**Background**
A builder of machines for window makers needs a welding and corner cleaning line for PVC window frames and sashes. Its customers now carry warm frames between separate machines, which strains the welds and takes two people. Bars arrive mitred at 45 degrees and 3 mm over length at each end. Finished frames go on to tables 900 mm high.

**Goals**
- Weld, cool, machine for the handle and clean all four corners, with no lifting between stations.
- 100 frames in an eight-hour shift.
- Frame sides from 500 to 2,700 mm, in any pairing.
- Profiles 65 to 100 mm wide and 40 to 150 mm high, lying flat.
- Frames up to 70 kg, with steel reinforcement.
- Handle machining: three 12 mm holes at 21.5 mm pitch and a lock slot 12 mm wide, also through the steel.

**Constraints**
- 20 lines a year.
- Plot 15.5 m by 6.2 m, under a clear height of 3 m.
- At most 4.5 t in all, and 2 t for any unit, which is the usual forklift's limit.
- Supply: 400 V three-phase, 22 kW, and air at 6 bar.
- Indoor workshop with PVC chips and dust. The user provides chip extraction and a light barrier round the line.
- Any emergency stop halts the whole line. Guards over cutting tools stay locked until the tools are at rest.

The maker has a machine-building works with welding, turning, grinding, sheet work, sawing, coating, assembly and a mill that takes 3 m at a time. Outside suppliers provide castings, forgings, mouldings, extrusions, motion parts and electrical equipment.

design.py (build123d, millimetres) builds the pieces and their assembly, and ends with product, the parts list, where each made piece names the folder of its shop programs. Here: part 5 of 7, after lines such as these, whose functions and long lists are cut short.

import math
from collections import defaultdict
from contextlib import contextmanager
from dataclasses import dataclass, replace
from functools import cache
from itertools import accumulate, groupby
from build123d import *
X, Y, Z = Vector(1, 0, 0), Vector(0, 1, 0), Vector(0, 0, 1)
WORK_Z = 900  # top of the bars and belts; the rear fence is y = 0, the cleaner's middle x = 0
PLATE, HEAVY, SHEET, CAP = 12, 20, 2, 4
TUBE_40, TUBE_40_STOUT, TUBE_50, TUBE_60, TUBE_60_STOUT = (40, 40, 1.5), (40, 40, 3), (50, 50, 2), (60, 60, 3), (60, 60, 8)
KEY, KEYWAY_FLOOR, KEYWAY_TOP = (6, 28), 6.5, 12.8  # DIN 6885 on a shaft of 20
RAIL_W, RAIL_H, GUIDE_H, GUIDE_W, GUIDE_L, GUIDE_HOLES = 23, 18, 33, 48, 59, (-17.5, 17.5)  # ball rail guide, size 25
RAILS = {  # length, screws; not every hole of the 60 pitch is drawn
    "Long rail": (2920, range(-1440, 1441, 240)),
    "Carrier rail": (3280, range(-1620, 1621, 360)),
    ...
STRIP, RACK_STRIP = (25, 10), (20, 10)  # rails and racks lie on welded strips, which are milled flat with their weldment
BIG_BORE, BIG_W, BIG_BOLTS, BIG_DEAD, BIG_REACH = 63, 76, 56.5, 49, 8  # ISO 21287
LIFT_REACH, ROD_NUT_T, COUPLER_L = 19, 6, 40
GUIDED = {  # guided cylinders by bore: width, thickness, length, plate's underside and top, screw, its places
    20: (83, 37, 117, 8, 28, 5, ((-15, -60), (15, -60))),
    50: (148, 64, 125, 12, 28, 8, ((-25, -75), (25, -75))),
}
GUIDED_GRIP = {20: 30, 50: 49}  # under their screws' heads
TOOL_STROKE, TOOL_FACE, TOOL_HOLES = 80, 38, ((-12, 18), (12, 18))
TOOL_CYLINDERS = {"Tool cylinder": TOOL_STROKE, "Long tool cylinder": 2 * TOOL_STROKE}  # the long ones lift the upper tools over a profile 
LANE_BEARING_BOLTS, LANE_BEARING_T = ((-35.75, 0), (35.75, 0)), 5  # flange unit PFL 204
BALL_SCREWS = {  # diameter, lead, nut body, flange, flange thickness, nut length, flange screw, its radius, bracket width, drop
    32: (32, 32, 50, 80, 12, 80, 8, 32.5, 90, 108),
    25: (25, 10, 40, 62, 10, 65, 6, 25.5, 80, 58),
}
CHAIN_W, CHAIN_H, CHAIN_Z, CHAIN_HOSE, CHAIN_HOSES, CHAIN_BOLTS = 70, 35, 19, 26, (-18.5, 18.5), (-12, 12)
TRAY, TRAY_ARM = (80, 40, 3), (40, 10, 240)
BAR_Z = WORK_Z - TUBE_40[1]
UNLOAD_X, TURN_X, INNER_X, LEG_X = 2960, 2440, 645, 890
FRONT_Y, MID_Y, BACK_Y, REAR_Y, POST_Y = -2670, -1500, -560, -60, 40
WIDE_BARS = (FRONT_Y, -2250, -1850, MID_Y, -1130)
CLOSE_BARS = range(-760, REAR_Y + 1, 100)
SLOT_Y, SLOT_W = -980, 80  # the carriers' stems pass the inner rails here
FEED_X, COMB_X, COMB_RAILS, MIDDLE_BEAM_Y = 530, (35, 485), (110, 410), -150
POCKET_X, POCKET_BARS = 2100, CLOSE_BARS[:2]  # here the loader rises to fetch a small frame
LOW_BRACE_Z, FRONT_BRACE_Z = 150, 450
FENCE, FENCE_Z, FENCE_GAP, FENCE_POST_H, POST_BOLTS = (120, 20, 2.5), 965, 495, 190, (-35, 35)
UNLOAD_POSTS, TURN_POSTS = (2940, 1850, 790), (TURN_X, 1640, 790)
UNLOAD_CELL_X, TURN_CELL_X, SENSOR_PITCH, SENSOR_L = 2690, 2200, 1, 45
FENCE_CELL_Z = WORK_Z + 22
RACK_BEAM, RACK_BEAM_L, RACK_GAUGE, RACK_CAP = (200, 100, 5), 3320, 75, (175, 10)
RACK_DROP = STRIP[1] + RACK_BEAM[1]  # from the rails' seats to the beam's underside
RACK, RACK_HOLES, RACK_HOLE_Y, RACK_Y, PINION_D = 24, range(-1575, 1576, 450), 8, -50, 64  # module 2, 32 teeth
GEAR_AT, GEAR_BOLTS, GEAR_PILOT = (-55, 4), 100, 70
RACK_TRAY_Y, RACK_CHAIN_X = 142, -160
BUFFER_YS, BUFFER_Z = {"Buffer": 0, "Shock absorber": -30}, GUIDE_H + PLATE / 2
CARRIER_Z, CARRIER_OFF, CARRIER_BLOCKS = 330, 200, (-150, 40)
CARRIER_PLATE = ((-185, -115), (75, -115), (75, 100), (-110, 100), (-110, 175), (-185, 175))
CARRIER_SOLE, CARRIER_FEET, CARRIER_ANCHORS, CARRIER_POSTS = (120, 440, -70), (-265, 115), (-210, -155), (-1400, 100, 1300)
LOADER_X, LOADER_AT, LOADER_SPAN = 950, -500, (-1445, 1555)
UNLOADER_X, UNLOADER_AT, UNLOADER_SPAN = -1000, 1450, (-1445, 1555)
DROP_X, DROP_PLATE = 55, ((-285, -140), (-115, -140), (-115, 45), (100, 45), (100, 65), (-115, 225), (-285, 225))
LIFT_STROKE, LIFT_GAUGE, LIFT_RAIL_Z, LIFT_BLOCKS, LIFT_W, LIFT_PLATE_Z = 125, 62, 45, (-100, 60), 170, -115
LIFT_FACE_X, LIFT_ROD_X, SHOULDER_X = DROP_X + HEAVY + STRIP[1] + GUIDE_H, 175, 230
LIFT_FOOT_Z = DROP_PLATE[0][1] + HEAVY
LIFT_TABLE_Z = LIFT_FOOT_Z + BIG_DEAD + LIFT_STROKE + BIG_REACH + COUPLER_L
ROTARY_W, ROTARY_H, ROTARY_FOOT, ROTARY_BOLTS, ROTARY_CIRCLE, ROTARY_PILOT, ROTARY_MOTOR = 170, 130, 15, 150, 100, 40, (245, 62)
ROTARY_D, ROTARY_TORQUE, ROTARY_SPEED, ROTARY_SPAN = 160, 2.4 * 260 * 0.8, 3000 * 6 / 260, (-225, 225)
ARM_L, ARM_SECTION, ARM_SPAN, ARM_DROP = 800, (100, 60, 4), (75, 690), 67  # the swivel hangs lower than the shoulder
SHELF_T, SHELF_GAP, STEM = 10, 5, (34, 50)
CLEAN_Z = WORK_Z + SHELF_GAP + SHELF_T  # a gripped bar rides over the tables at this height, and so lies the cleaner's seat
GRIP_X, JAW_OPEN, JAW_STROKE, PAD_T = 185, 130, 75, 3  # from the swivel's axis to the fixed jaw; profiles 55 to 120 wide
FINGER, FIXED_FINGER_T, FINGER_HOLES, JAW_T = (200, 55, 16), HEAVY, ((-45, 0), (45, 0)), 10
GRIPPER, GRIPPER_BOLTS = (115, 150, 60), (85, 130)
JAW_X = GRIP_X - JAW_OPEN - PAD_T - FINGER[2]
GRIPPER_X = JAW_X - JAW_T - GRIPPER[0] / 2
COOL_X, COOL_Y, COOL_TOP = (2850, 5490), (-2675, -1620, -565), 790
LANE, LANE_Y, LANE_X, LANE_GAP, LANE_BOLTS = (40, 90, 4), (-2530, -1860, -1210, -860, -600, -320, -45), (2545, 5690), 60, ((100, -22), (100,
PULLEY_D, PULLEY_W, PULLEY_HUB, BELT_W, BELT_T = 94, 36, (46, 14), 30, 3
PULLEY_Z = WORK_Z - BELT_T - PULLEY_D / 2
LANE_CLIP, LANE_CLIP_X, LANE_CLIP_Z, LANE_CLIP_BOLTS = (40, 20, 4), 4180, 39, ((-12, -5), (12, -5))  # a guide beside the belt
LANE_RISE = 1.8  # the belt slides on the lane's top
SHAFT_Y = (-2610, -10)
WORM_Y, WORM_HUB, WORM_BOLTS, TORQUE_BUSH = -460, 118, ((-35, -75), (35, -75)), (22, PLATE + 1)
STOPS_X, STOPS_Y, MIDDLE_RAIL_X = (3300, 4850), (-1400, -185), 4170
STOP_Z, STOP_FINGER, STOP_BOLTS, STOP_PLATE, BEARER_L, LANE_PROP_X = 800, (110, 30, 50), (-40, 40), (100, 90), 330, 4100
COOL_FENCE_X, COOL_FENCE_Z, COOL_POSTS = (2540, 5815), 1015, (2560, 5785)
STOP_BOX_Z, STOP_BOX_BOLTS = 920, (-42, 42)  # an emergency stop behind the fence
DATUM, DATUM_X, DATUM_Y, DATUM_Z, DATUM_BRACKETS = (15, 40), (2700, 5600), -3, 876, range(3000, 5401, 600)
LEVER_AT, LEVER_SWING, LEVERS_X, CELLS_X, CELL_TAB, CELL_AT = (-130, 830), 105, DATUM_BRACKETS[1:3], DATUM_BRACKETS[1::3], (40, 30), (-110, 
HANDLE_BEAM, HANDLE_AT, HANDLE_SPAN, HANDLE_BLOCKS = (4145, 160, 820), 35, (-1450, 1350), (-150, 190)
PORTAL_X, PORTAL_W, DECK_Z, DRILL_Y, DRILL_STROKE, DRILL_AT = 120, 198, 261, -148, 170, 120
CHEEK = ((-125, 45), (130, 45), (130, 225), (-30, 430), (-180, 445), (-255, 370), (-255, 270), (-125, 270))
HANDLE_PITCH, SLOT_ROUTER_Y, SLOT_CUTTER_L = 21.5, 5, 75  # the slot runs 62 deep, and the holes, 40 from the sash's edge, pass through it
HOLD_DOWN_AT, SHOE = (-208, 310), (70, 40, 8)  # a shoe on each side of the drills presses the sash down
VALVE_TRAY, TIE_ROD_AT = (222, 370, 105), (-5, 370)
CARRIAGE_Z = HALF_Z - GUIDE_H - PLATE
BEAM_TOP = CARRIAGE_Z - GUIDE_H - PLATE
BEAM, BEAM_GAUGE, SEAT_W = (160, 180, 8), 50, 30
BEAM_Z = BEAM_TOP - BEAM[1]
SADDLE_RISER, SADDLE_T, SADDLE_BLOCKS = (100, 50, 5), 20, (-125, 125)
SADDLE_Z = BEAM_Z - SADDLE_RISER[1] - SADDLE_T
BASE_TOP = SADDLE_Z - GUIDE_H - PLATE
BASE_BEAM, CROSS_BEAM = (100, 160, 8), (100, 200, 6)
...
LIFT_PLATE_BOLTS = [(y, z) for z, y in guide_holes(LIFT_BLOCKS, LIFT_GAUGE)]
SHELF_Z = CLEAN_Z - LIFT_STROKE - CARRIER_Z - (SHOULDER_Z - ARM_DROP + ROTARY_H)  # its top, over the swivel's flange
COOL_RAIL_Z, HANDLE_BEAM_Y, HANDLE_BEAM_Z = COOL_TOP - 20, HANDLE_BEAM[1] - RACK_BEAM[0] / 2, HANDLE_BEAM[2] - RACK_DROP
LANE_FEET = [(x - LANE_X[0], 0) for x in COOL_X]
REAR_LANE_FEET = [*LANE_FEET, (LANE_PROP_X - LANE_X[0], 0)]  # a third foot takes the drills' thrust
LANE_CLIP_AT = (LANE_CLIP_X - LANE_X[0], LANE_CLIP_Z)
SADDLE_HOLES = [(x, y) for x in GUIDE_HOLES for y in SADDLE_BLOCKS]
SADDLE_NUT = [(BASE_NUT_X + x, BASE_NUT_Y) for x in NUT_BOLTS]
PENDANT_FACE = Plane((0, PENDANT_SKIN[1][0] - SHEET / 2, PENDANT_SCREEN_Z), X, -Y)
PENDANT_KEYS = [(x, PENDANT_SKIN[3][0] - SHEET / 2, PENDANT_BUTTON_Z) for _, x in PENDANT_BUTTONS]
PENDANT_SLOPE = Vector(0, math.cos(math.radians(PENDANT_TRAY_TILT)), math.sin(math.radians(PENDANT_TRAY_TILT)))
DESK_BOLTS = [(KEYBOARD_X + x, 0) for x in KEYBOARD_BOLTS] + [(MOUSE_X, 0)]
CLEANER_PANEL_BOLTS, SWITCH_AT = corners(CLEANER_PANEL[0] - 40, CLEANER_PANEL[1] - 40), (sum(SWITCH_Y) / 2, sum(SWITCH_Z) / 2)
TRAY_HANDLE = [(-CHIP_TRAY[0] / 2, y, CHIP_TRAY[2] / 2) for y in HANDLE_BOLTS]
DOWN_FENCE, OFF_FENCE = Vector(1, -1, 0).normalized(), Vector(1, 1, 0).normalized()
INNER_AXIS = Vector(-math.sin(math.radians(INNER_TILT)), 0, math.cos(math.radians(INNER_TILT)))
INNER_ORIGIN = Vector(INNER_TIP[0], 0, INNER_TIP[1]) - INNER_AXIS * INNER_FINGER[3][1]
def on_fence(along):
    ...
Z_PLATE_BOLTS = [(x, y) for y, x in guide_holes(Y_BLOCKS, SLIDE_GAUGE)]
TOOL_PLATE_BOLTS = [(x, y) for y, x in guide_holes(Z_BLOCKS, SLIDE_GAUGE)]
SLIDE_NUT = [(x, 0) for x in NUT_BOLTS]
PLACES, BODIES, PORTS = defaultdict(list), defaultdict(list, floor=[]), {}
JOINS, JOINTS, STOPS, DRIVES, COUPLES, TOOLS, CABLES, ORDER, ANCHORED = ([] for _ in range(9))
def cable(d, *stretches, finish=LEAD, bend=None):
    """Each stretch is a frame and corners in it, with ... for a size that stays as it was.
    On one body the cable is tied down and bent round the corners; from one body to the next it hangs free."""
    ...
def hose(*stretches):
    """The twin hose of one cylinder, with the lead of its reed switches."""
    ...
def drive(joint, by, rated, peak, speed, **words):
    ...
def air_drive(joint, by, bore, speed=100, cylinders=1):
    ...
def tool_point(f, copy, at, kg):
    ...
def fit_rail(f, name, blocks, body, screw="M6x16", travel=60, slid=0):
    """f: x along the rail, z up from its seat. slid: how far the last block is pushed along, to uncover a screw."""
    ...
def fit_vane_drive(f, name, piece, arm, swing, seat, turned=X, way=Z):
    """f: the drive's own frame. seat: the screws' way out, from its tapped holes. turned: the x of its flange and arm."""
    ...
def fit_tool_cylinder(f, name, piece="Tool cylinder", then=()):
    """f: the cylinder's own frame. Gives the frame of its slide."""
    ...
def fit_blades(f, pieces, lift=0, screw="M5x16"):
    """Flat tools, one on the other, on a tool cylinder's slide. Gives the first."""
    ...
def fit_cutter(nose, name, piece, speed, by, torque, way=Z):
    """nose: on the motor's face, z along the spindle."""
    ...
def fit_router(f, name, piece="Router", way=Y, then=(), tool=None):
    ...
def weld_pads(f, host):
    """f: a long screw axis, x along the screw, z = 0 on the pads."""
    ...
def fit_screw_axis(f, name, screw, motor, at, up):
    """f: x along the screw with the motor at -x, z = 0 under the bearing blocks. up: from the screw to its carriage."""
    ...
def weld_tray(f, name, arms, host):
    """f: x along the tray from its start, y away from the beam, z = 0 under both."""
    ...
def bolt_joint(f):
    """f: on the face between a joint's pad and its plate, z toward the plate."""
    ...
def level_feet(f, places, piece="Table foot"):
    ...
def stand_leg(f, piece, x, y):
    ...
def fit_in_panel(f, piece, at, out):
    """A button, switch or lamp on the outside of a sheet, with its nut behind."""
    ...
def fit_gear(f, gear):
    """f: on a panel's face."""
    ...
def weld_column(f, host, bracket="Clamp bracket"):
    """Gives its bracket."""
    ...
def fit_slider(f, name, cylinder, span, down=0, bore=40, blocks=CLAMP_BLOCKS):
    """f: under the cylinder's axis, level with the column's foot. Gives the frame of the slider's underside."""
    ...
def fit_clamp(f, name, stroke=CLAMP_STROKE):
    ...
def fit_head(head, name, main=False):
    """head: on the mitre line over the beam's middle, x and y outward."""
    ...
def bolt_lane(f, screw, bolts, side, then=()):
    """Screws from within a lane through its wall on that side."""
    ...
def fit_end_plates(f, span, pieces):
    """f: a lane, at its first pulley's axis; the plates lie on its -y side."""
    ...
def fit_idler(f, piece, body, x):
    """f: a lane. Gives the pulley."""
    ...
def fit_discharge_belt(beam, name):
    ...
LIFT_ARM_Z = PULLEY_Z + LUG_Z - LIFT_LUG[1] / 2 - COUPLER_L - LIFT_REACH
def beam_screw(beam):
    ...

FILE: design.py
def weld_beam(f, piece, span, on):
    """f: on the floor under the beam's middle line, y outward."""
    mid = BEAM_Z + BEAM[1] / 2
    beam = f.put(piece, (span[0] + CAP, 0, mid), z=X, weld=on)
    for x, out in zip(span, (-X, X)):
        f.put("Beam cap", Vector(x, 0, mid) - out * CAP, z=out, way=out, weld=[beam])
    for v in (-BEAM_GAUGE, BEAM_GAUGE):
        f.put("Rail seat", (BEAM_RAIL_X - RAILS["Long rail"][0] / 2, v, BEAM_TOP + PLATE / 2), z=X, weld=[beam])
    for u in HEAD_BLOCKS:
        f.put("Head seat", (HEAD_X[1] + u, -BEAM[0] / 2, (BEAM_TOP + CARRIAGE_Z) / 2), -X, Y, weld=[beam])
    for x in BELT_LIFTS:
        f.put("Lift arm", (x, BELT_V + LIFT_V, LIFT_ARM_Z), way=-Y, weld=[beam])
    weld_pads(beam_screw(f), beam)
    weld_tray(f.at((BEAM_TRAY_X, BEAM_TRAY_V, BEAM_Z)), "Long chain tray", (120, 950, 1650, 2250), beam)
    return beam

def fit_beam(f, name):
    sliding = f"{name} head"
    for v in (-BEAM_GAUGE, BEAM_GAUGE):
        fit_rail(f.at((BEAM_RAIL_X, v, BEAM_TOP + PLATE)), "Long rail", [HEAD_X[0] - u - BEAM_RAIL_X for u in HEAD_BLOCKS], sliding, "M6x20")
    fit_screw_axis(beam_screw(f), sliding, "Long ball screw", "Welder servo", HEAD_X[0] - HEAD_NUT_U - BEAM_RAIL_X, -Y)
    fit_discharge_belt(f, name)
    loop = f.at((BEAM_LOOP_X, BEAM_TRAY_V, BEAM_Z + TRAY[2]))
    head = f.joint(sliding, "slide", X, (HEAD_X[0], 0, CARRIAGE_Z), (length_of(HEAD_X) - FRAME_MAX, length_of(HEAD_X) - FRAME_MIN))
    chain = lay_chain(loop, "Head chain")
    fit_head(head.at((HEAD_X[0], 0, 0), -X, y=Y), sliding)
    tie_chain(loop, chain, sliding)
    fit_head(f.at((HEAD_X[1], 0, 0)), f"{name} fixed head", main=name == "rear")
    wire_beam(f, name)


def lay_chain(f, name):
    """f: on the tray under the chain's loop, x toward its ends."""
    f.put("Chain bracket", (CHAINS[name][1], 0, 0), travel=60)
    bolts = [(CHAINS[name][1], y) for y in CHAIN_BOLTS]
    f.screws("M6x16", level(bolts, 3))
    f.screws("Nut M6", level(bolts, -TRAY[2]), -Z, more=5)
    return name


def tie_chain(f, name, body):
    upper, lower, high, stands = CHAINS[name]
    end = f.on(body).at((upper, 0, high - CHAIN_H if stands else high), z=Z if stands else -Z)
    end.put("Chain bracket", travel=30)
    end.screws("M6x12", [(0, y, 3) for y in CHAIN_BOLTS])
    top = high - CHAIN_H + CHAIN_Z if stands else high - CHAIN_Z
    bend = (top - CHAIN_Z) / 2
    for y in CHAIN_HOSES:
        loop = (f, (lower - 15, y, CHAIN_Z), (-bend, y, CHAIN_Z), (-bend, y, top), (20, y, top))
        cable(min(CHAIN_HOSE, int(bend / 3.1)), loop, (f.on(body), (upper - 50, y, top), (upper - 15, y, top)), finish="black rubber", bend=bend)


def fit_desk(f, tray):
    """f: on a keyboard tray's underside."""
    f.put("Keyboard", (KEYBOARD_X, 0, SHEET), travel=40)
    f.put("Mouse", (MOUSE_X, 0, SHEET), travel=40)
    f.screws("Panel screw", level(DESK_BOLTS, 0), -Z)


def fit_screen(f, name, size):
    JOINS.append([*f.step([f.place(f"{name} screen"), f.place(f"{name} display", (0, 0, 10))], travel=80), "glue"])
    f.screws("Panel screw", level(screen_bolts(size[0]), -SHEET), -Z)


def weld_sides(f, piece, w, skin, bar, bar_y, bar_zs):
    sides = [f.put(piece, (x, 0, 0), z=X, way=X * math.copysign(1, x), weld=skin) for x in (-w / 2, w / 2 - SHEET)]
    for z in bar_zs:
        f.put(bar, (SHEET - w / 2, bar_y - COVER_BAR[1] / 2, z), Z, X, way=Y, travel=250, weld=sides)
    return sides


def fit_pendant(f):
    """f: on the floor under the swivel."""
    seat, inset = BEAM_TOP + PLATE, ELBOW_REACH - SOCKET + 8
    swivel = f.unit("Swivel base", "Swivel socket", "pendant", (0, 0, seat))
    f.screws("M8x20", [(0, y, seat + 10) for y in SWIVEL_BOLTS])
    stop, = f.screws("Set screw", [(SWIVEL_STOP[0] + 10, 0, seat + SWIVEL_STOP[1])], X)
    arm = f.joint("pendant", "hinge", Z, (0, 0, seat), PENDANT_SWING, holds_by=swivel)
    STOPS.extend({"joint": "pendant", "at": angle, "between": [swivel[1], stop]} for angle in PENDANT_SWING)
    grub = ARM_TUBE[0] / 2 + 10
    arm.put("Pendant post", (0, 0, seat + SWIVEL_H - SOCKET))
    arm.put("Arm elbow", (0, 0, ARM_Z))
    arm.put("Pendant arm", (inset, 0, ARM_Z), z=X, way=X)
    with arm.at((PENDANT_REACH, 0, 0)).aside(X) as box:
        skin = box.put("Pendant skin")
        doubler = box.put("Pendant doubler", (0, 0, PENDANT_TOP - SHEET - DOUBLER_T), way=Y, weld=[skin])
        sides = weld_sides(box, "Pendant side", PENDANT_W, [skin, doubler], "Pendant bar", PENDANT_SKIN[0][0], PENDANT_BARS)
        desk = box.at(Vector(0, *PENDANT_TRAY_AT) - PENDANT_SLOPE * PENDANT_TRAY[1] / 2, X, X.cross(PENDANT_SLOPE))
        fit_desk(desk, desk.put("Pendant tray", way=-Y, weld=sides))
        box.put("Arm coupling", (0, 0, ARM_Z), -X)
        box.screws("M6x20", [(x, 0, PENDANT_TOP - SHEET - DOUBLER_T) for x in COUPLING_BOLTS], -Z, more=60)
        fit_screen(box.at(PENDANT_FACE.origin, X, -Y), "Pendant", PENDANT_SCREEN)
        for (piece, _), at in zip(PENDANT_BUTTONS, PENDANT_KEYS):
            fit_in_panel(box, piece, at, -Y)
            cable(4, (box, Vector(at) + Y * 40, (at[0], 5, at[2]), (at[0], 5, PENDANT_SCREEN_Z - PENDANT_SCREEN[1] / 2 + 21)))
        box.put("Pendant back", (0, PENDANT_SKIN[0][0] + SHEET, 0), X, -Y, way=Y)
        box.screws("Panel screw", [(x, PENDANT_SKIN[0][0] + SHEET, z) for x in COVER_BOLTS for z in PENDANT_BARS], Y)
    sockets = ((0, seat + SWIVEL_H - SOCKET / 2), (0, ARM_Z - ELBOW_REACH + 14), (ELBOW_REACH - 14, ARM_Z), (PENDANT_REACH - ELBOW_REACH + 14, ARM_Z))
    for side in (-1, 1):
        arm.screws("Set screw", [(x, side * grub, z) for x, z in sockets], Y * side)
    for corner in (arm.at((0, 0, ARM_Z)), arm.at((PENDANT_REACH, 0, ARM_Z), -X)):
        corner.put("Elbow cap", way=ELBOW_BACK, travel=30)
        corner.screws("M4x8", [ELBOW_BACK * 41], ELBOW_BACK)


def fit_welder(floor):
    base, cross_z = floor.at((BASE_X, 0, 0)), CROSS_TOP - CROSS_BEAM[1]
    crosses = []
    for y in CROSS_Y:
        legs = []
        for side in (-1, 1):
            f = base.at((0, y, 0), X * side)
            sole = f.put("Sole plate", (SPLAY_X + SPLAY_H, 0, cross_z - SPLAY_H - SOLE[2]))
            legs.append(f.put("Splayed leg", (SPLAY_X, 0, cross_z), Y, (X - Z).normalized(), weld=[sole]))
        crosses.append(base.put("Rear cross beam" if y == CROSS_Y[-1] else "Cross beam", (-CROSS_L / 2, y, cross_z + CROSS_BEAM[1] / 2), z=X, weld=legs))
        for out in (-X, X):
            base.put("Cross beam cap", Vector(0, y, cross_z + CROSS_BEAM[1] / 2) + out * CROSS_L / 2, z=out, way=out, weld=crosses[-1:])
    mid, flange_z = BASE_TOP - BASE_BEAM[1] / 2, BEAM_Z - HEAVY - PLATE
    for x in (-BASE_GAUGE, BASE_GAUGE):
        beam = base.put("Base beam", (x, BASE_Y[0] + CAP, mid), z=Y, weld=crosses)
        for y, out in zip(BASE_Y, (-Y, Y)):
            base.put("Base beam cap", Vector(x, y, mid) - out * CAP, z=out, way=out, weld=[beam])
        base.put("Rail seat", (x, BASE_RAIL_Y - RAILS["Long rail"][0] / 2, BASE_TOP + PLATE / 2), z=Y, weld=[beam])
        base.put("Riser flange", (x, REAR_BEAM_Y, flange_z), weld=[base.put("Beam riser", (x, REAR_BEAM_Y, BASE_TOP), weld=[beam])])
    screw = base.at((BASE_GAUGE - BASE_BEAM[0] / 2 - PLATE, BASE_SCREW_Y, SADDLE_Z - BALL_SCREWS[32][9]), -Y, -X)
    weld_pads(screw, beam)
    tray = floor.at((Y_CHAIN_X, Y_TRAY_Y, CROSS_TOP), Y, y=X)
    weld_tray(tray, "Chain tray", (350, 1450), beam)
    rear = floor.at((0, REAR_BEAM_Y, 0))
    level_feet(base, [(side * FOOT_X, y) for y in CROSS_Y for side in (-1, 1)], "Machine foot")
    flanges = [(BASE_X + x, 0) for x in (-BASE_GAUGE, BASE_GAUGE)]
    with rear.aside() as bench:
        beam = weld_beam(bench, "Rear beam", REAR_BEAM_X, [bench.put("Beam flange", (*at, flange_z + PLATE)) for at in flanges])
        bench.put("Swivel pad", (PENDANT_X, 0, BEAM_TOP), weld=[beam])
        bench.put("Apron", (APRON_X, 15 - BEAM[0] / 2, BEAM_Z - GEAR_PLATE[1] / 2), X, -Y, way=-Z, weld=[beam])
    rear.screws("M8x30", [(*bolt, flange_z) for at in flanges for bolt in around(at, corners(*RISER_BOLTS))], -Z)
    floor.put("Junction box", (JUNCTION_X, CROSS_Y[-1], CROSS_TOP), way=-Y, travel=250)
    floor.screws("M6x12", [(JUNCTION_X + side * (JUNCTION[0] / 2 + 13), CROSS_Y[-1], CROSS_TOP + 4) for side in (-1, 1)])

    for x in (-BASE_GAUGE, BASE_GAUGE):
        fit_rail(base.at((x, BASE_RAIL_Y, BASE_TOP + PLATE), Y), "Long rail", [FRONT_BEAM_Y + y - BASE_RAIL_Y for y in SADDLE_BLOCKS], "front beam", "M6x20")
    fit_screw_axis(screw, "front beam", "Long ball screw", "Welder servo", BASE_SCREW_Y - FRONT_BEAM_Y - BASE_NUT_Y, Y)
    loop = tray.at((Y_LOOP_Y - Y_TRAY_Y, 0, TRAY[2]))
    chain = lay_chain(loop, "Beam chain")
    depth = REAR_BEAM_Y - FRONT_BEAM_Y + 2 * FRAME_V
    moving = floor.joint("front beam", "slide", Y, (BASE_X, FRONT_BEAM_Y, SADDLE_Z), (depth - FRAME_MAX, depth - FRAME_MIN)).at((0, FRONT_BEAM_Y, 0))
    with moving.aside() as bench:
        saddles = [bench.at((BASE_X + side * BASE_GAUGE, 0, SADDLE_Z), X * side, y=Y) for side in (-1, 1)]
        risers = [f.put("Saddle riser", (0, -BEAM[0] / 2, SADDLE_T + SADDLE_RISER[1] / 2), z=Y, weld=[f.put("Saddle")]) for f in saddles]
        beam = weld_beam(bench.at(y=-Y), "Front beam", FRONT_BEAM_X, risers)
        hangers = [bench.put("Hanger", (BASE_X + side * HANGER_X, 0, BEAM_Z - HANGER_L), way=-Z, weld=[beam]) for side in (-1, 1)]
        bench.put("Tie tube", (BASE_X - HANGER_X + TUBE_60[0] / 2, 0, TIE_Z), z=X, way=-Z, weld=hangers)
        bench.put("Tray arm", (Y_CHAIN_X, -25, BEAM_Z - TRAY_ARM[1] / 2), z=Y, way=-Z, weld=[beam])
    saddles = [replace(f, steps=moving.steps) for f in saddles]
    for f in saddles:
        f.screws("M6x30", level(SADDLE_HOLES, SADDLE_T))
    saddles[1].screws("M8x35", level(SADDLE_NUT, SADDLE_T))
    tie_chain(loop, chain, "front beam")
    fit_beam(rear, "rear")
    fit_beam(moving.at(y=-Y), "front")
    rear.put("Cable gland", (PENDANT_X, BEAM[0] / 2, PENDANT_HOLE_Z), z=Y, way=Y, travel=20)
    fit_pendant(rear.at((PENDANT_X, 0, 0)))
    wire_welder(floor, rear, moving.at(y=-Y))


# ---------------------------------------------------------------- rack axes and tables
def weld_rack_beam(f, on):
    """f: the middle of the beam, level with its rails' seats, x along it."""
    beam = f.put("Rack beam", (-RACK_BEAM_L / 2, 0, RACK_BEAM[1] / 2 - RACK_DROP), z=X, weld=on)
    for piece, y in (("Carrier rail seat", -RACK_GAUGE), ("Carrier rail seat", RACK_GAUGE), ("Rack seat", RACK_Y + RACK_HOLE_Y)):
        for side in (-1, 1):
            f.put(piece, (0, y, -STRIP[1] / 2), Y * side, X * side, weld=[beam])
    for x, out in ((-RACK_BEAM_L / 2 - RACK_CAP[1], -X), (RACK_BEAM_L / 2, X)):
        f.put("Rack beam cap", (x, 0, 0), z=X, way=out, travel=15, weld=[beam])
    weld_tray(f.at((RACK_TRAY_X, RACK_TRAY_Y, -RACK_DROP)), "Chain tray", (160, 1500), beam)
    return beam


def fit_rack(f, name, at, span, blocks, buffer="Buffer"):
    """Rack, rails and buffers. Gives the carriage's frame."""
    f.put("Rack", (0, RACK_Y, 0), travel=60)
    f.screws("M6x30", [(x, RACK_Y + RACK_HOLE_Y, RACK) for x in RACK_HOLES])
    for out in (-X, X):
        f.put(buffer, out * RACK_BEAM_L / 2 + Vector(0, BUFFER_YS[buffer], BUFFER_Z), z=-out, way=-out if buffer == "Buffer" else out, travel=200)
    for y in (-RACK_GAUGE, RACK_GAUGE):
        fit_rail(f.at((0, y, 0)), "Carrier rail", [at + x for x in blocks], name)
    return f.joint(name, "slide", X, (at, 0, GUIDE_H), (span[0] - at, span[1] - at)).at((at, 0, 0))


def fit_gear_servo(carriage, speed):
    name, top = carriage.body, GUIDE_H + PLATE
    by = carriage.unit("Gear servo", "Gear servo shaft", f"{name} pinion", (*GEAR_AT, top), travel=60)
    pinion = carriage.on(f"{name} pinion").put("Pinion", (*GEAR_AT, 3), way=-Z, press=by[1:])  # shrunk on warm
    carriage.screws("M6x16", level(around(GEAR_AT, corners(GEAR_BOLTS)), top + 8))
    carriage.joint(f"{name} pinion", "hinge", Z, (*GEAR_AT, 0))
    COUPLES.append({"follows": f"{name} pinion", "drive": name, "ratio": -360 / (math.pi * PINION_D), "between": [pinion, f"Rack-{len(PLACES['Rack'])}"], "unit": True})
    force = 2.4 * 10 * 0.95 * 2000 / PINION_D
    drive(name, by, force, 3 * force, speed)


def screw_down_carriage(f, carriage, at, blocks, ways_in=((), ())):
    for side, then in zip((-1, 1), ways_in):
        carriage.screws("M6x20", [(x, y, GUIDE_H + PLATE) for x, y in guide_holes(blocks, RACK_GAUGE) if y * side > 0], then=then)
    loop = f.at((rack_chain(at), RACK_TRAY_Y, TRAY[2] - RACK_DROP))
    tie_chain(loop, lay_chain(loop, f"{carriage.body.split()[0].title()} chain"), carriage.body)


def fit_carrier_lift(carriage, name):
    """carriage: on the lift's middle line. Gives the frame of the lift's table, on the shoulder's axis."""
    for y in (-LIFT_GAUGE, LIFT_GAUGE):
        fit_rail(carriage.at((LIFT_FACE_X - GUIDE_H, y, LIFT_RAIL_Z), Z, X), "Lift rail", [z - LIFT_RAIL_Z for z in LIFT_BLOCKS], name)
    air_drive(name, carriage.unit("Carrier lift", "Carrier lift slide", name, (LIFT_ROD_X, 0, LIFT_FOOT_Z + BIG_DEAD + LIFT_STROKE), z=-Z, way=X), BIG_BORE, 200)
    carriage.screws("M8x30", level(around((DROP_X + HEAVY, 0), LIFT_CYLINDER_BOLTS), LIFT_FOOT_Z - HEAVY), -Z)
    lift = carriage.joint(name, "slide", Z, (LIFT_FACE_X, 0, 0), (0, LIFT_STROKE))
    lift.put("Rod coupler", (LIFT_ROD_X, 0, LIFT_TABLE_Z - COUPLER_L), travel=40)
    with lift.aside() as bench:
        back = bench.put("Lift plate", (LIFT_FACE_X, 0, 0), z=X)
        table = bench.put("Lift table", (0, 0, LIFT_TABLE_Z), weld=[back])
        for y in (-LIFT_GAUGE, LIFT_GAUGE):
            bench.put("Lift gusset", (LIFT_FACE_X + PLATE, y + PLATE / 2, LIFT_TABLE_Z), X, -Y, way=X, weld=[back, table])
    lift.screws("M6x20", [(LIFT_FACE_X + PLATE, y, z) for y, z in LIFT_PLATE_BOLTS], X)
    return lift.at((SHOULDER_X, 0, LIFT_TABLE_Z + HEAVY))


def fit_rotary(f, name, motor, **words):
    """f: on the plate that carries it. motor: the way that its motor points. Gives the frame of its flange."""
    drive(name, f.step([f.place("Rotary table", x=motor), f.on(name).place("Rotary flange")]), ROTARY_TORQUE, 2 * ROTARY_TORQUE, ROTARY_SPEED)
    f.screws("M8x30", level(corners(ROTARY_BOLTS), ROTARY_FOOT))
    return f.joint(name, "hinge", Z, (0, 0, ROTARY_H), ROTARY_SPAN, **words).at((0, 0, ROTARY_H))


def fit_arm(shoulder):
    """Gives the frame of the wrist plate, on the swivel's axis."""
    start, end = ARM_SPAN
    with shoulder.aside() as bench:
        arm = bench.put("Carrier arm", (-end, 0, HEAVY + ARM_SECTION[1] / 2), z=X, weld=[bench.put("Shoulder plate")])
        stub = bench.put("Arm stub", (ARM_SECTION[1] / 2 - end, 0, -ARM_DROP), Y, way=-Z, weld=[arm])
        bench.put("Wrist plate", (-ARM_L, 0, -ARM_DROP - HEAVY), way=-Z, weld=[stub])
    shoulder.screws("M8x30", level(FLANGE_BOLTS, HEAVY))
    return shoulder.at((-ARM_L, 0, -ARM_DROP))


def fit_jaws(swivel, name):
    """The bar lies on the shelf, and the moving finger presses it against the fixed one."""
    with swivel.aside(Z, 450) as bench:
        stem = bench.put("Stem", (0, 0, PLATE), weld=[bench.put("Stem flange")])
        shelf = bench.put("Shelf", (0, 0, SHELF_Z - SHELF_T), weld=[stem])
        fixed = bench.put("Fixed finger", (GRIP_X + PAD_T, 0, SHELF_Z + FINGER[1] / 2), z=X, weld=[shelf])
    swivel.screws("M8x20", level(FLANGE_BOLTS, PLATE), more=SHELF_Z)
    top = swivel.at((0, 0, SHELF_Z))
    air_drive(name, top.unit("Gripper", "Gripper jaw", name, (GRIPPER_X, 0, 0)), 50, cylinders=2)
    top.screws("M8x60", level(around((GRIPPER_X, 0), corners(*GRIPPER_BOLTS)), GRIPPER[2] - 9))
    jaw = top.joint(name, "slide", X, (JAW_X, 0, JAW_Z), (0, JAW_STROKE)).at((JAW_X, 0, JAW_Z), z=X)
    finger = jaw.put("Finger", way=Y)
    jaw.screws("Pad screw", level(FINGER_HOLES, FINGER[2]))
    jaw.put("Jaw pad", (0, 0, FINGER[2]), way=Y, glue=[finger])
    top.put("Jaw pad", (GRIP_X, 0, FINGER[1] / 2), z=X, glue=[fixed])
    tool_point(top, shelf, (GRIP_X - JAW_OPEN / 4, 0, 0), 80)


def fit_carrier(f, name, at, span):
    """A carrier grips one bar of a frame, which slides on the tables. The swivel turns the frame, and travel and shoulder together
    feed its corner along a slot into the cleaner. Frames whose longer side is under 850 are put to the cleaner by hand"""
    with f.aside([Z * 175, X * (RACK_BEAM_L + 1000)]) as stand:
        ground = stand.at((0, 0, -CARRIER_Z))
        soles = [ground.put("Carrier sole", (x, 0, CARRIER_SOLE_Z)) for x in CARRIER_POSTS]
        weld_rack_beam(stand, [ground.put("Beam post", (x, 0, CARRIER_SOLE_Z + HEAVY), weld=[sole]) for x, sole in zip(CARRIER_POSTS, soles)])
        level_feet(ground, [(x, y) for x in CARRIER_POSTS for y in CARRIER_FEET])
        carriage = fit_rack(stand, name, at, span, CARRIER_BLOCKS, "Shock absorber")
        with carriage.aside() as bench:
            base = bench.put("Carrier plate", (0, 0, GUIDE_H))
            drop_plate = bench.put("Drop plate", (DROP_X, 0, 0), z=X, way=-Y, weld=[base])
            bench.put("Drop cheek", (0, CARRIER_PLATE[0][1], 0), X, -Y, way=-Y, weld=[base, drop_plate])
            for y in (-LIFT_GAUGE, LIFT_GAUGE):
                bench.put("Lift rail seat", (DROP_X + HEAVY + STRIP[1] / 2, y - CARRIER_OFF, LIFT_RAIL_Z - RAILS["Lift rail"][0] / 2), -Y, way=X, weld=[drop_plate])
            bench.put("Lift foot", (DROP_X + HEAVY, -CARRIER_OFF, LIFT_FOOT_Z - HEAVY), way=X, weld=[drop_plate])
            fit_gear_servo(bench, 1000)
        screw_down_carriage(stand, carriage, at, CARRIER_BLOCKS)
        table = fit_carrier_lift(carriage.at((0, -CARRIER_OFF, 0)), f"{name} lift")
        shoulder = fit_rotary(table, f"{name} shoulder", X)
        swivel = fit_rotary(fit_arm(shoulder), f"{name} swivel", Y, after={f"{name} lift": LIFT_STROKE})
    fit_jaws(replace(swivel, steps=f.steps), f"{name} jaw")
    wire_carrier(carriage, table, shoulder, swivel)


def fit_fence(f, piece, start, z, posts):
    bolts = [(x, FENCE[1], z + off) for x in posts for off in POST_BOLTS]
    with f.aside(-Y, 80) as bench:
        bench.rivet_nuts(bolts, Y, bench.put(piece, (start, FENCE[1] / 2, z), -Z, X))
    f.screws("M6x16", [Vector(at) + Y * TUBE_40_STOUT[2] for at in bolts], Y, more=TUBE_40_STOUT[1])


def middle_joint(f):
    """f: x outward from the cleaner's middle. Gives the face between a table and the middle beam."""
    return f.at((MIDDLE_BEAM_X + PLATE, MIDDLE_BEAM_Y, BAR_Z - TUBE_60[1] / 2), -Y, -X)


def weld_table(f, kind, outer, fence_posts, pocket=()):
    """f: x outward from the cleaner's middle. pocket: the bars that end short. Gives its feet."""
    bar_z = BAR_Z + 20
    feet = [(x, y) for y in (FRONT_Y, MID_Y, BACK_Y, REAR_Y) for x in (outer, INNER_X if y == FRONT_Y else LEG_X)]
    leg = {(x, y): stand_leg(f, "Back leg" if y >= BACK_Y else "Table leg", x, y) for x, y in feet}
    f.put(f"{kind} bar", (INNER_X + 20, FRONT_Y, FRONT_BRACE_Z), z=X, way=-Y, weld=[leg[INNER_X, FRONT_Y], leg[outer, FRONT_Y]])
    f.put(f"{kind} brace", (LEG_X + 20, MID_Y, LOW_BRACE_Z), z=X, way=-Y, weld=[leg[LEG_X, MID_Y], leg[outer, MID_Y]])
    for x in (outer, LEG_X):
        f.put("Side brace", (x, MID_Y + 20, LOW_BRACE_Z), z=Y, weld=[leg[x, MID_Y], leg[x, BACK_Y]])
        for z in (LOW_BRACE_Z, BAR_Z - 20) if x == LEG_X else (LOW_BRACE_Z,):
            brace = f.put("Back brace", (x, BACK_Y + 25, z), z=Y, weld=[leg[x, BACK_Y], leg[x, REAR_Y]])
    middle_joint(f).put("Joint pad", (0, 0, -PLATE), weld=[brace])
    end = f.put("End rail", (outer, FRONT_Y - 20, bar_z), z=Y, weld=[copy for (x, _), copy in leg.items() if x == outer])
    front = f.put("Front side rail", (INNER_X, FRONT_Y - 20, bar_z), z=Y, weld=[leg[INNER_X, FRONT_Y]])
    rear = f.put("Rear side rail", (INNER_X, SLOT_Y + SLOT_W / 2, bar_z), z=Y)
    bars = {y: f.put(f"{kind} bar", (INNER_X + 20, y, bar_z), z=X, weld=[front if y < SLOT_Y else rear, end, *([leg[LEG_X, y]] if (LEG_X, y) in leg else [])])
            for y in (*WIDE_BARS, *CLOSE_BARS, POST_Y) if y not in pocket}
    if pocket:
        pocket_rail = f.put("Pocket rail", (POCKET_X, pocket[0] - 20, bar_z), z=Y, weld=[bars[BACK_Y]])
    for y in pocket:
        f.put("Short turning bar", (INNER_X + 20, y, bar_z), z=X, weld=[rear, pocket_rail])
    for x in fence_posts:
        f.put("Fence post", (x, POST_Y, WORK_Z), weld=[end if x >= outer - 20 else bars[POST_Y]])
    return feet


def fit_turning_station(floor):
    loader = floor.at((LOADER_X, SLOT_Y + CARRIER_OFF, CARRIER_Z))
    unloader = floor.at((UNLOADER_X, SLOT_Y - CARRIER_OFF, CARRIER_Z), -X)
    sides = (floor, floor.at(x=-X, y=Y))
    for f, kind, outer, posts, pocket, cell_x in zip(sides, ("Turning", "Unloading"), (TURN_X, UNLOAD_X), (TURN_POSTS, UNLOAD_POSTS), (POCKET_BARS, ()), (TURN_CELL_X, UNLOAD_CELL_X)):
        level_feet(f, weld_table(f, kind, outer, posts, pocket))
        fit_fence(f, f"{kind} fence", FENCE_GAP, FENCE_Z, posts)
        f.put("Sensor", (cell_x, 0, FENCE_CELL_Z), z=Y, way=Y, travel=40)
    with floor.aside([-Z * 110, -Y * 700]) as bench:
        beam = bench.put("Middle beam", (-MIDDLE_BEAM_X, MIDDLE_BEAM_Y, BAR_Z - TUBE_60[1] / 2), z=X)
        for f in (replace(side, steps=bench.steps) for side in sides):
            middle_joint(f).put("Joint plate", way=-Z, weld=[beam])
            rails = [f.put("Comb rail", (x, CLOSE_BARS[0] - 20, BAR_Z - 20), z=Y, way=-Y, weld=[beam]) for x in COMB_RAILS]
            for y in CLOSE_BARS[:-1]:
                f.put("Middle bar", (COMB_X[0], y, BAR_Z + 20), z=X, weld=rails if y < MIDDLE_BEAM_Y - 30 else [beam])
    for f in sides:
        bolt_joint(middle_joint(f))
    fit_carrier(unloader, "unloader", UNLOADER_AT, UNLOADER_SPAN)
    fit_carrier(loader, "loader", LOADER_AT, LOADER_SPAN)
    wire_turning_station(floor, loader, unloader)


def fit_handle_unit(f):
    carriage, top = fit_rack(f, "handle unit", HANDLE_AT, HANDLE_SPAN, HANDLE_BLOCKS), GUIDE_H + PLATE
    with carriage.aside() as bench:
        base = bench.put("Handle carriage", (0, 0, GUIDE_H))
        cheeks = [bench.put("Portal cheek", (PORTAL_X + x, 0, 0), z=X, weld=[base]) for x in (-PORTAL_W / 2 - PLATE, PORTAL_W / 2)]
        deck = bench.put("Portal deck", (PORTAL_X, DRILL_Y + COLUMN_Y + COLUMN[1] / 2, DECK_Z - PLATE), travel=300, weld=cheeks)
        weld_column(bench.at((PORTAL_X, DRILL_Y, DECK_Z)), deck, "Drill bracket")
        bench.put("Portal tie", (PORTAL_X - PORTAL_W / 2, *TIE_ROD_AT), z=X, way=Y, weld=cheeks)
        tray = bench.at((PORTAL_X, CHEEK[2][0] + VALVE_TRAY[1] / 2, CHEEK[2][1] - VALVE_TRAY[2]))
        tray.put("Gear plate", (0, 0, SHEET), weld=[tray.put("Valve tray", way=Y, weld=cheeks)])
        fit_gear(tray.at((0, 0, SHEET + PANEL_T)), [("Valve island", 0, 0)])
        fit_gear_servo(bench, 500)
    screw_down_carriage(f, carriage, HANDLE_AT, HANDLE_BLOCKS, ([Z * 50, -Y * 300], [Y * 500]))
    slot_feed = fit_tool_cylinder(carriage.at((PORTAL_X, SLOT_ROUTER_Y, top), X, -Y), "slot feed")
    fit_router(slot_feed, "slot router", way=[Y * 16, Z * 300], then=[-Z * 30], tool="Slot cutter")
    for k, side in enumerate((-1, 1), 1):
        cheek = carriage.at((PORTAL_X + side * (PORTAL_W / 2 + PLATE), *HOLD_DOWN_AT), Y * side, -Z)
        fit_blades(fit_tool_cylinder(cheek, f"hold-down {k}", "Long tool cylinder"), ["Hold-down shoe"], screw="M5x20")
    return fit_slider(carriage.at((PORTAL_X, DRILL_Y, DECK_Z)), "drill feed", "Drill cylinder", DRILL_STROKE, DRILL_AT, BIG_BORE, DRILL_BLOCKS)

def fit_drill_head(slider):
    drills = {f"drill {k + 2}": (k * HANDLE_PITCH, DRILL_OFF, DRILL_NOSE) for k in (-1, 0, 1)}
    with slider.aside(-Y, 120) as bench:
        head, *spindles = bench.step([bench.place("Drill head"), *(bench.on(name).place("Drill spindle", at, z=-Z) for name, at in drills.items())])
        for (name, at), nose in zip(drills.items(), spindles):
            fit_cutter(bench.at(at, z=-Z), name, "Drill" if at[0] else "Middle drill", 900, (head, nose), 3.5)
    slider.screws("Pad screw", [(x, 0, -10) for x in PAD_BOLTS], -Z)


def fit_stop(f, name):
    """f: the cylinder's own frame, y toward the frames that come."""
    (_, t, length, _, top, _, bolts), (_, finger_t, finger_h) = GUIDED[50], STOP_FINGER
    air_drive(name, f.unit("Stop cylinder", "Stop cylinder slide", name, way=Y, travel=60), 50, 300)
    f.screws("M8x60", [(x, GUIDED_GRIP[50], z) for x, z in bolts], Y, more=30)
    slide = f.joint(name, "slide", Z, (0, t / 2, 0), (0, TOOL_STROKE)).at((0, t / 2, top))
    slide.put("Stop finger")
    slide.screws("M8x60", [(x, 0, finger_h) for x in STOP_BOLTS])
    slide.put("Buffer", (0, finger_t / 2, finger_h / 2), z=Y, way=Y, travel=20)
    PORTS[name] = f.at((0, t / 2, -length)), (0, 0, -55), (0, 0, 0)


def stop_frame(f, x, y):
    return f.at((x + 20 + PLATE, y, STOP_Z), -Y)


def beam_joints(f, x):
    """The faces between the cooling table and the handle unit's beam: at a rail's end, and on a leg."""
    return f.at((x, HANDLE_BEAM_Y - PLATE, COOL_RAIL_Z), X, -Y), f.at((x, HANDLE_BEAM[1], HANDLE_BEAM_Z - PLATE), X, -Z)


def weld_handle_beam(f):
    beam = weld_rack_beam(f.at(HANDLE_BEAM), [])
    for x in COOL_X:
        for face in beam_joints(f, x):
            face.put("Joint pad", (0, 0, -PLATE), weld=[beam])
    for x in COOL_POSTS:
        f.put("Cooling fence post", (x, POST_Y, HANDLE_BEAM_Z), weld=[beam])
    bearers = {x: f.put("Stop bearer", (x, HANDLE_BEAM_Y - BEARER_L, COOL_RAIL_Z), z=Y, weld=[beam]) for x in (*STOPS_X, LANE_PROP_X)}
    f.put("Lane foot", (LANE_PROP_X, LANE_Y[-1] - LANE[0] / 2, COOL_TOP), X, -Y, weld=[bearers[LANE_PROP_X]])
    for x in STOPS_X:
        stop_frame(f, x, STOPS_Y[1]).put("Stop plate", x=X, z=-Y, weld=[bearers[x]])
    brackets = {x: f.put("Datum bracket", (x, 0, 0), z=X, weld=[beam]) for x in DATUM_BRACKETS}
    f.put("Datum strip", (DATUM_X[0], DATUM_Y + DATUM[0] / 2, DATUM_Z + DATUM[1] / 2), z=X, weld=brackets.values())
    for x in CELLS_X:
        f.put("Sensor tab", (x - CELL_TAB[0] / 2, *CELL_AT), weld=[brackets[x]])


def fit_cooling_table(floor):
    rows, span, handle = (*COOL_Y, HANDLE_BEAM[1]), length_of(LANE_X), floor.at(HANDLE_BEAM)
    leg = {(x, y): stand_leg(floor, "Cooling leg" if y in COOL_Y else "Beam leg", x, y) for x in COOL_X for y in rows}
    for x in COOL_X:
        for y, beyond in zip(rows, rows[1:]):
            floor.put("Cooling brace" if beyond in COOL_Y else "Cooling back brace", (x, y + 20, LOW_BRACE_Z), z=Y, weld=[leg[x, y], leg[x, beyond]])
    for y in COOL_Y[::2]:
        floor.put("Cooling bar", (COOL_X[0] + 20, y, LOW_BRACE_Z), z=X, weld=[leg[x, y] for x in COOL_X])
    rails = [floor.put("Cooling rail", (x, COOL_Y[0] - 20, COOL_RAIL_Z), z=Y, weld=[leg[x, y] for y in COOL_Y]) for x in COOL_X]
    bars = [floor.put("Cooling bar", (COOL_X[0] + 20, y, COOL_RAIL_Z), z=X, weld=rails) for y in COOL_Y]
    for x, rail in zip(COOL_X, rails):
        for face, host in zip(beam_joints(floor, x), (rail, leg[x, rows[-1]])):
            face.put("Joint plate", way=-Z, weld=[host])
        for y in LANE_Y:
            floor.put("Lane foot", (x, y - LANE[0] / 2, COOL_TOP), X, -Y, weld=[rail])
    worm = floor.at((LANE_X[1], WORM_Y + 50, PULLEY_Z), X, -Y)
    torque_plate = worm.put("Torque plate", (0, 0, -(TORQUE_BUSH[1] + PLATE) / 2), way=X, weld=rails[1:])
    floor.put("Cooling brace", (MIDDLE_RAIL_X, COOL_Y[0] + 20, COOL_RAIL_Z), z=Y, way=-Z, weld=bars[:2])
    for x in STOPS_X:
        bearer = floor.put("Cooling brace", (x, COOL_Y[1] + 20, COOL_RAIL_Z), z=Y, way=-Z, weld=bars[1:])
        stop_frame(floor, x, STOPS_Y[0]).put("Stop plate", x=X, z=-Y, weld=[bearer])
    valves = floor.at((STOPS_X[0] + 200, COOL_Y[2], COOL_TOP - 40 - GEAR_PLATE[1] / 2), X, -Y)
    valves.put("Gear plate", (0, 0, -PANEL_T), weld=bars[2:])
    level_feet(floor, list(leg))
    with floor.aside() as bench:
        weld_handle_beam(bench)
    for x in COOL_X:
        for face in beam_joints(floor, x):
            bolt_joint(face)
    fit_gear(valves, [("Valve island", 0, 0)])
    for k, (x, y) in enumerate(((x, y) for x in STOPS_X for y in STOPS_Y), 1):
        fit_stop(stop_frame(floor, x, y), f"frame stop {k}")
    swing = math.radians(LEVER_SWING)
    for k, x in enumerate(LEVERS_X, 1):
        fit_vane_drive(floor.at((x + PLATE, *LEVER_AT), Z, X), f"lever {k}", "Lever drive", "Lever", -LEVER_SWING, -Z, Vector(math.sin(swing), -math.cos(swing), 0))
    for x in CELLS_X:
        floor.put("Sensor", (x - CELL_TAB[0] / 2, CELL_AT[0], CELL_AT[1] + 15), z=-Z, travel=50)

    slider = fit_handle_unit(handle)
    fit_fence(floor, "Cooling fence", COOL_FENCE_X[0], COOL_FENCE_Z, COOL_POSTS)
    stop_box = floor.at((COOL_POSTS[1], POST_Y + 20, STOP_BOX_Z), -X, Y)
    stop_box.put("Stop box", travel=60)
    stop_box.screws("M4x8", [(0, y, DEVICE_LUG) for y in STOP_BOX_BOLTS])
    JOINS.extend([bush, torque_plate, "press"] for bush in worm.screws("Torque bush", level(WORM_BOLTS, -TORQUE_BUSH[1])))
    by = worm.unit("Worm gearmotor", "Worm gearmotor hub", "cooling belts", way=X, travel=200)
    worm.screws("M8x25", level(WORM_BOLTS, -TORQUE_BUSH[1]), -Z)
    inners = []
    for k, y in enumerate(LANE_Y, 1):
        lane_frame, (piece, feet) = floor.at((LANE_X[0], y, PULLEY_Z)), ("Rear cooling lane", REAR_LANE_FEET) if y == LANE_Y[-1] else ("Cooling lane", LANE_FEET)
        with lane_frame.aside([Z * 110, -Y * 150]) as f:
            f.put(piece, (LANE_GAP, 0, LANE_RISE), z=X)
            fit_end_plates(f, span, ["Idler plate", "Drive plate"])
            idler = fit_idler(f, "Idler", f"idler {k}", 0)
            bearing = f.at((span, -LANE[0] / 2 - PLATE, 0), X, -Y)
            _, inner = bearing.unit("Lane bearing outer", "Lane bearing inner", "cooling belts")
            bearing.screws("M8x16", level(LANE_BEARING_BOLTS, LANE_BEARING_T))
            pulley = f.on("cooling belts").put("Drive pulley", (span, -PULLEY_W / 2, 0), Z, Y, way=Y)
            conveyor = f.put("Cooling belt", x=X, z=-Y, way=Y)
            clip = f.at((LANE_CLIP_AT[0], -LANE[0] / 2, LANE_CLIP_AT[1]), X, -Y)
            clip.put("Lane clip", travel=20)
            clip.screws("M4x8", level(LANE_CLIP_BOLTS, LANE_CLIP[2]))
        bolt_lane(lane_frame, "M8x16", feet, -1, [X * 60])
        lane_frame.joint(f"idler {k}", "hinge", -Y)
        COUPLES.append({"follows": f"idler {k}", "drive": "cooling belts", "between": [idler, pulley], "belt": conveyor})
        inners.append(inner)
    turning = floor.joint("cooling belts", "hinge", -Y, (LANE_X[1], WORM_Y, PULLEY_Z))
    turning.put("Drive shaft", (LANE_X[1], SHAFT_Y[0], PULLEY_Z), Z, Y, way=-Y, travel=length_of(SHAFT_Y), clamp=inners)
    hub_ends = [turning.at((LANE_X[1], y + PULLEY_W / 2 + PULLEY_HUB[1], PULLEY_Z), z=Y, x=Z) for y in LANE_Y] + [worm.on("cooling belts").at((0, 0, WORM_HUB), Y)]
    for end in hub_ends:
        end.put("Key", (KEYWAY_FLOOR + KEY[0] / 2, 0, -KEY[1]), way=[Z * (KEY[1] + 2), X * 20])
        end.screws("Set screw", [(KEYWAY_FLOOR + KEY[0] + 10, 0, -PULLEY_HUB[1] / 2)], X)
    drive("cooling belts", by, 52, 80, 280)
    fit_drill_head(slider)
    wire_cooling_table(floor, handle, valves)


# ---------------------------------------------------------------- corner cleaner and console
def weld_slide(f, axis, on):
    base, start = f.put(f"{axis} slide plate", (0, 0, -PLATE), weld=on), -RAILS[f"Cleaner {axis} rail"][0] / 2
    for y in (-SLIDE_GAUGE, SLIDE_GAUGE):
        riser = f.put(f"{axis} riser", (start, y, SLIDE_RISER[1] / 2), z=X, weld=[base])
        f.put(f"{axis} rail seat", (start, y, SLIDE_SEAT_Z - STRIP[1] / 2), z=X, weld=[riser])


def fit_slide(f, name, axis, motor, at, stroke, blocks):
    """f: on the slide plate's face. Gives the frame of the next plate's face."""
    for y in (-SLIDE_GAUGE, SLIDE_GAUGE):
        fit_rail(f.at((0, y, SLIDE_SEAT_Z)), f"Cleaner {axis} rail", [at + x for x in blocks], name)
    fit_screw_axis(f, name, f"Cleaner {axis} ball screw", motor, at, Z)
    return f.joint(name, "slide", X, (at, 0, SLIDE_SEAT_Z), (-stroke / 2 - at, stroke / 2 - at)).at((at, 0, SLIDE_H))


def fit_tool_bank(y_slide, name, tool_z, tools, valves, cylinder="Tool cylinder"):
    z_slide = fit_slide(y_slide, f"{name} Y", "Y", "Cleaner servo", Y_AT, Y_STROKE, Y_BLOCKS).at(x=Y)
    with z_slide.aside(Z, 150) as bench:
        weld_slide(bench, "Z", [])
    z_slide.screws("M6x20", level(Z_PLATE_BOLTS, 0))
    z_slide.screws("M8x30", level(SLIDE_NUT, 0))
    bank = fit_slide(z_slide, f"{name} Z", "Z", "Braked servo", Z_AT, Z_STROKE, Z_BLOCKS).at(x=Y)
    with bank.aside(Z, 100) as bench:
        bench.put(f"{name.title()} tool plate", (0, 0, -PLATE))
        fit_gear(bench.at((*valves, -PLATE), -X, -Z), [("Valve island", 0, 0)])
    bank.screws("M6x20", level(TOOL_PLATE_BOLTS, 0))
    bank.screws("M8x30", level(SLIDE_NUT, 0))
    for k, (y, tool) in enumerate(zip(TOOL_Y, tools), 1):
        slide = fit_tool_cylinder(bank.at((y, tool_z, 0), X, -Y), f"{name} tool {k}", cylinder)
        port, over = (valves[0] - 60 + 30 * (k - 1), valves[1] + 45, -50), tool_z + GUIDED[20][2] + TOOL_CYLINDERS[cylinder] - TOOL_STROKE + 55
        hose((bank, port, (..., over, ...)), PORTS[slide.body])
        if tool.endswith("knife"):
            slide.put("Knife holder", (0, TOOL_FACE, TOOL_HOLES[0][1]), z=Y, way=Y, travel=30)
            blades, screw = (["Knife", "Knife shoe"], "M5x45") if tool == "knife" else (["Corner knife"], "M5x40")
            knife = fit_blades(slide, blades, HOLDER[2], screw)
        else:
            cable(8, (bank, (*port[:2], -68), (..., over + 25, ...), (y, ..., 0)), fit_router(slide, f"{name} {tool}", tool.capitalize()))
        if k == 2:
            tool_point(slide, knife, (-KNIFE_EDGE[0], -TOOL_PLATE_X, KNIFE_EDGE[1]), 0)
    return bank


def fit_saw(bank):
    f = bank.at((*SAW_AT, -TOOL_PLATE_X), -X, Y)
    drive("saw", f.unit("Saw motor", "Saw arbor", "saw", way=Y), 3.3, 6.6, 5200 * 6, brake=True)
    f.screws("M8x20", [(x, TOOL_PLATE_X + 10, z) for x, z in SAW_BOLTS], Y)
    arbor = f.joint("saw", "hinge", -Z)  # the way that tightens its nut
    for piece, z, up in (("Saw blade", -SAW[2], Z), ("Saw flange", -SAW[2], -Z), ("Saw nut", -SAW[2] - SAW_FLANGE[1], -Z)):
        arbor.put(piece, (0, 0, z), z=up, way=-Z, travel=45)


def seat_cell(f):
    """The photocell that sees a frame lie against this side's fence."""
    return f.at(on_fence(SEAT_CELL[0]) + OFF_FENCE + Z * (CLEAN_Z + SEAT_CELL[1]), DOWN_FENCE, OFF_FENCE)


def fit_seat(f, name, bearer):
    """f: x outward from the cleaner's middle."""
    top = f.at(on_fence(TOP_CLAMP_S) + OFF_FENCE * CLAMP_AT[1] + Z * CLEAN_Z, -DOWN_FENCE, y=OFF_FENCE)
    inner = f.at(on_fence(INNER_CLAMP_S) + Z * CLEAN_Z, -OFF_FENCE)
    back = TOOL_FACE + KNIFE_T / 2
    with f.aside([Z * 214, X * 600]) as bench:
        seat = bench.put("Seat plate left" if f.mirrored else "Seat plate", (0, 0, SEAT_Z))
        bench.put("Seat fence", on_fence(0) + OFF_FENCE * PLATE + Z * CLEAN_Z, DOWN_FENCE, -OFF_FENCE, weld=[seat])
        weld_column(replace(top, steps=bench.steps), seat)
        replace(inner, steps=bench.steps).put("Inner bracket", (0, back + PLATE, 0), X, -Y, way=-Z, weld=[seat])
    f.screws("Seat screw", level(SEAT_BOLTS[:2], CLEAN_Z))
    f.screws("M8x25", level(SEAT_BOLTS[2:], CLEAN_Z))
    JOINS.extend([pin, bearer, "press"] for pin in f.screws("Seat dowel", level(SEAT_DOWELS, SEAT_Z - TUBE_60_STOUT[2] - 1)))
    seat_cell(f).put("Sensor", travel=20)
    finger = fit_tool_cylinder(inner.at(INNER_ORIGIN + Y * back, Y.cross(INNER_AXIS), INNER_AXIS, -Y), f"{name} inner clamp", then=[-Z * 300])
    finger.put("Inner finger", (0, TOOL_FACE + KNIFE_T, 0), X, -Y, way=-Z, travel=350)
    finger.screws("M5x16", [(x, TOOL_FACE + KNIFE_T, z) for x, z in TOOL_HOLES], Y, then=[-Z * 350])
    fit_clamp(top, f"{name} top clamp", CLAMP_STROKE + PLATE)


def fit_chip_tray(f, name, rails):
    """f: on the floor under the tray's middle."""
    (length, w, _), (_, high, t) = CHIP_TRAY, RUNNER
    half, z = w / 2 + RUNNER_PLAY + t, CLEANER_Z[0] - high
    runners = [f.put("Tray runner", (side * CLEANER_W, side * half, z), -Y * side, -X * side, way=-X, travel=2 * CLEANER_W, weld=rails) for side in (-1, 1)]
    stop = f.put("Tray stop", (length / 2 + COVER_BAR[1] / 2, t - half, z + t + COVER_BAR[0] / 2), Z, Y, way=X, weld=runners)
    drawer = f.joint(name, "slide", -X, (0, 0, z + t), (0, length + 50), comes_out=True, holds_by="hand")
    with drawer.at((0, 0, z + t)).aside(-X, length + 50) as bench:
        tray = bench.put("Chip tray")
        bench.put("Tray handle", (-length / 2, 0, TRAY_HANDLE[0][2]), Y, -X, way=-X, travel=20)
        bench.screws("Panel screw", [Vector(at) + X * SHEET for at in TRAY_HANDLE], X)
    STOPS.append({"joint": name, "at": 0, "between": [tray, stop]})


def fit_switch_gear(floor, cabinet):
    for at in FLOOR_GROMMETS:
        floor.put("Grommet", (*at, SWITCH_Z[0] + SHEET), travel=20, snap=[cabinet])
    floor.put("Cable entry", (*CABLE_ENTRY_AT, SWITCH_Z[0] + SHEET), travel=20, snap=[cabinet])
    gear = floor.at((SWITCH_X[0] + SHEET + PANEL_T, *CLEANER_PANEL_AT), z=X)
    gear.rivet_nuts(level(CLEANER_PANEL_BOLTS, -PANEL_T), Z, cabinet)
    with gear.aside([Z * 10, X * 360, Z * 300]) as bench:
        bench.put("Cleaner panel", (0, 0, -PANEL_T))
        fit_gear(bench, CLEANER_GEAR)
    gear.screws("M6x20", level(CLEANER_PANEL_BOLTS, 0))
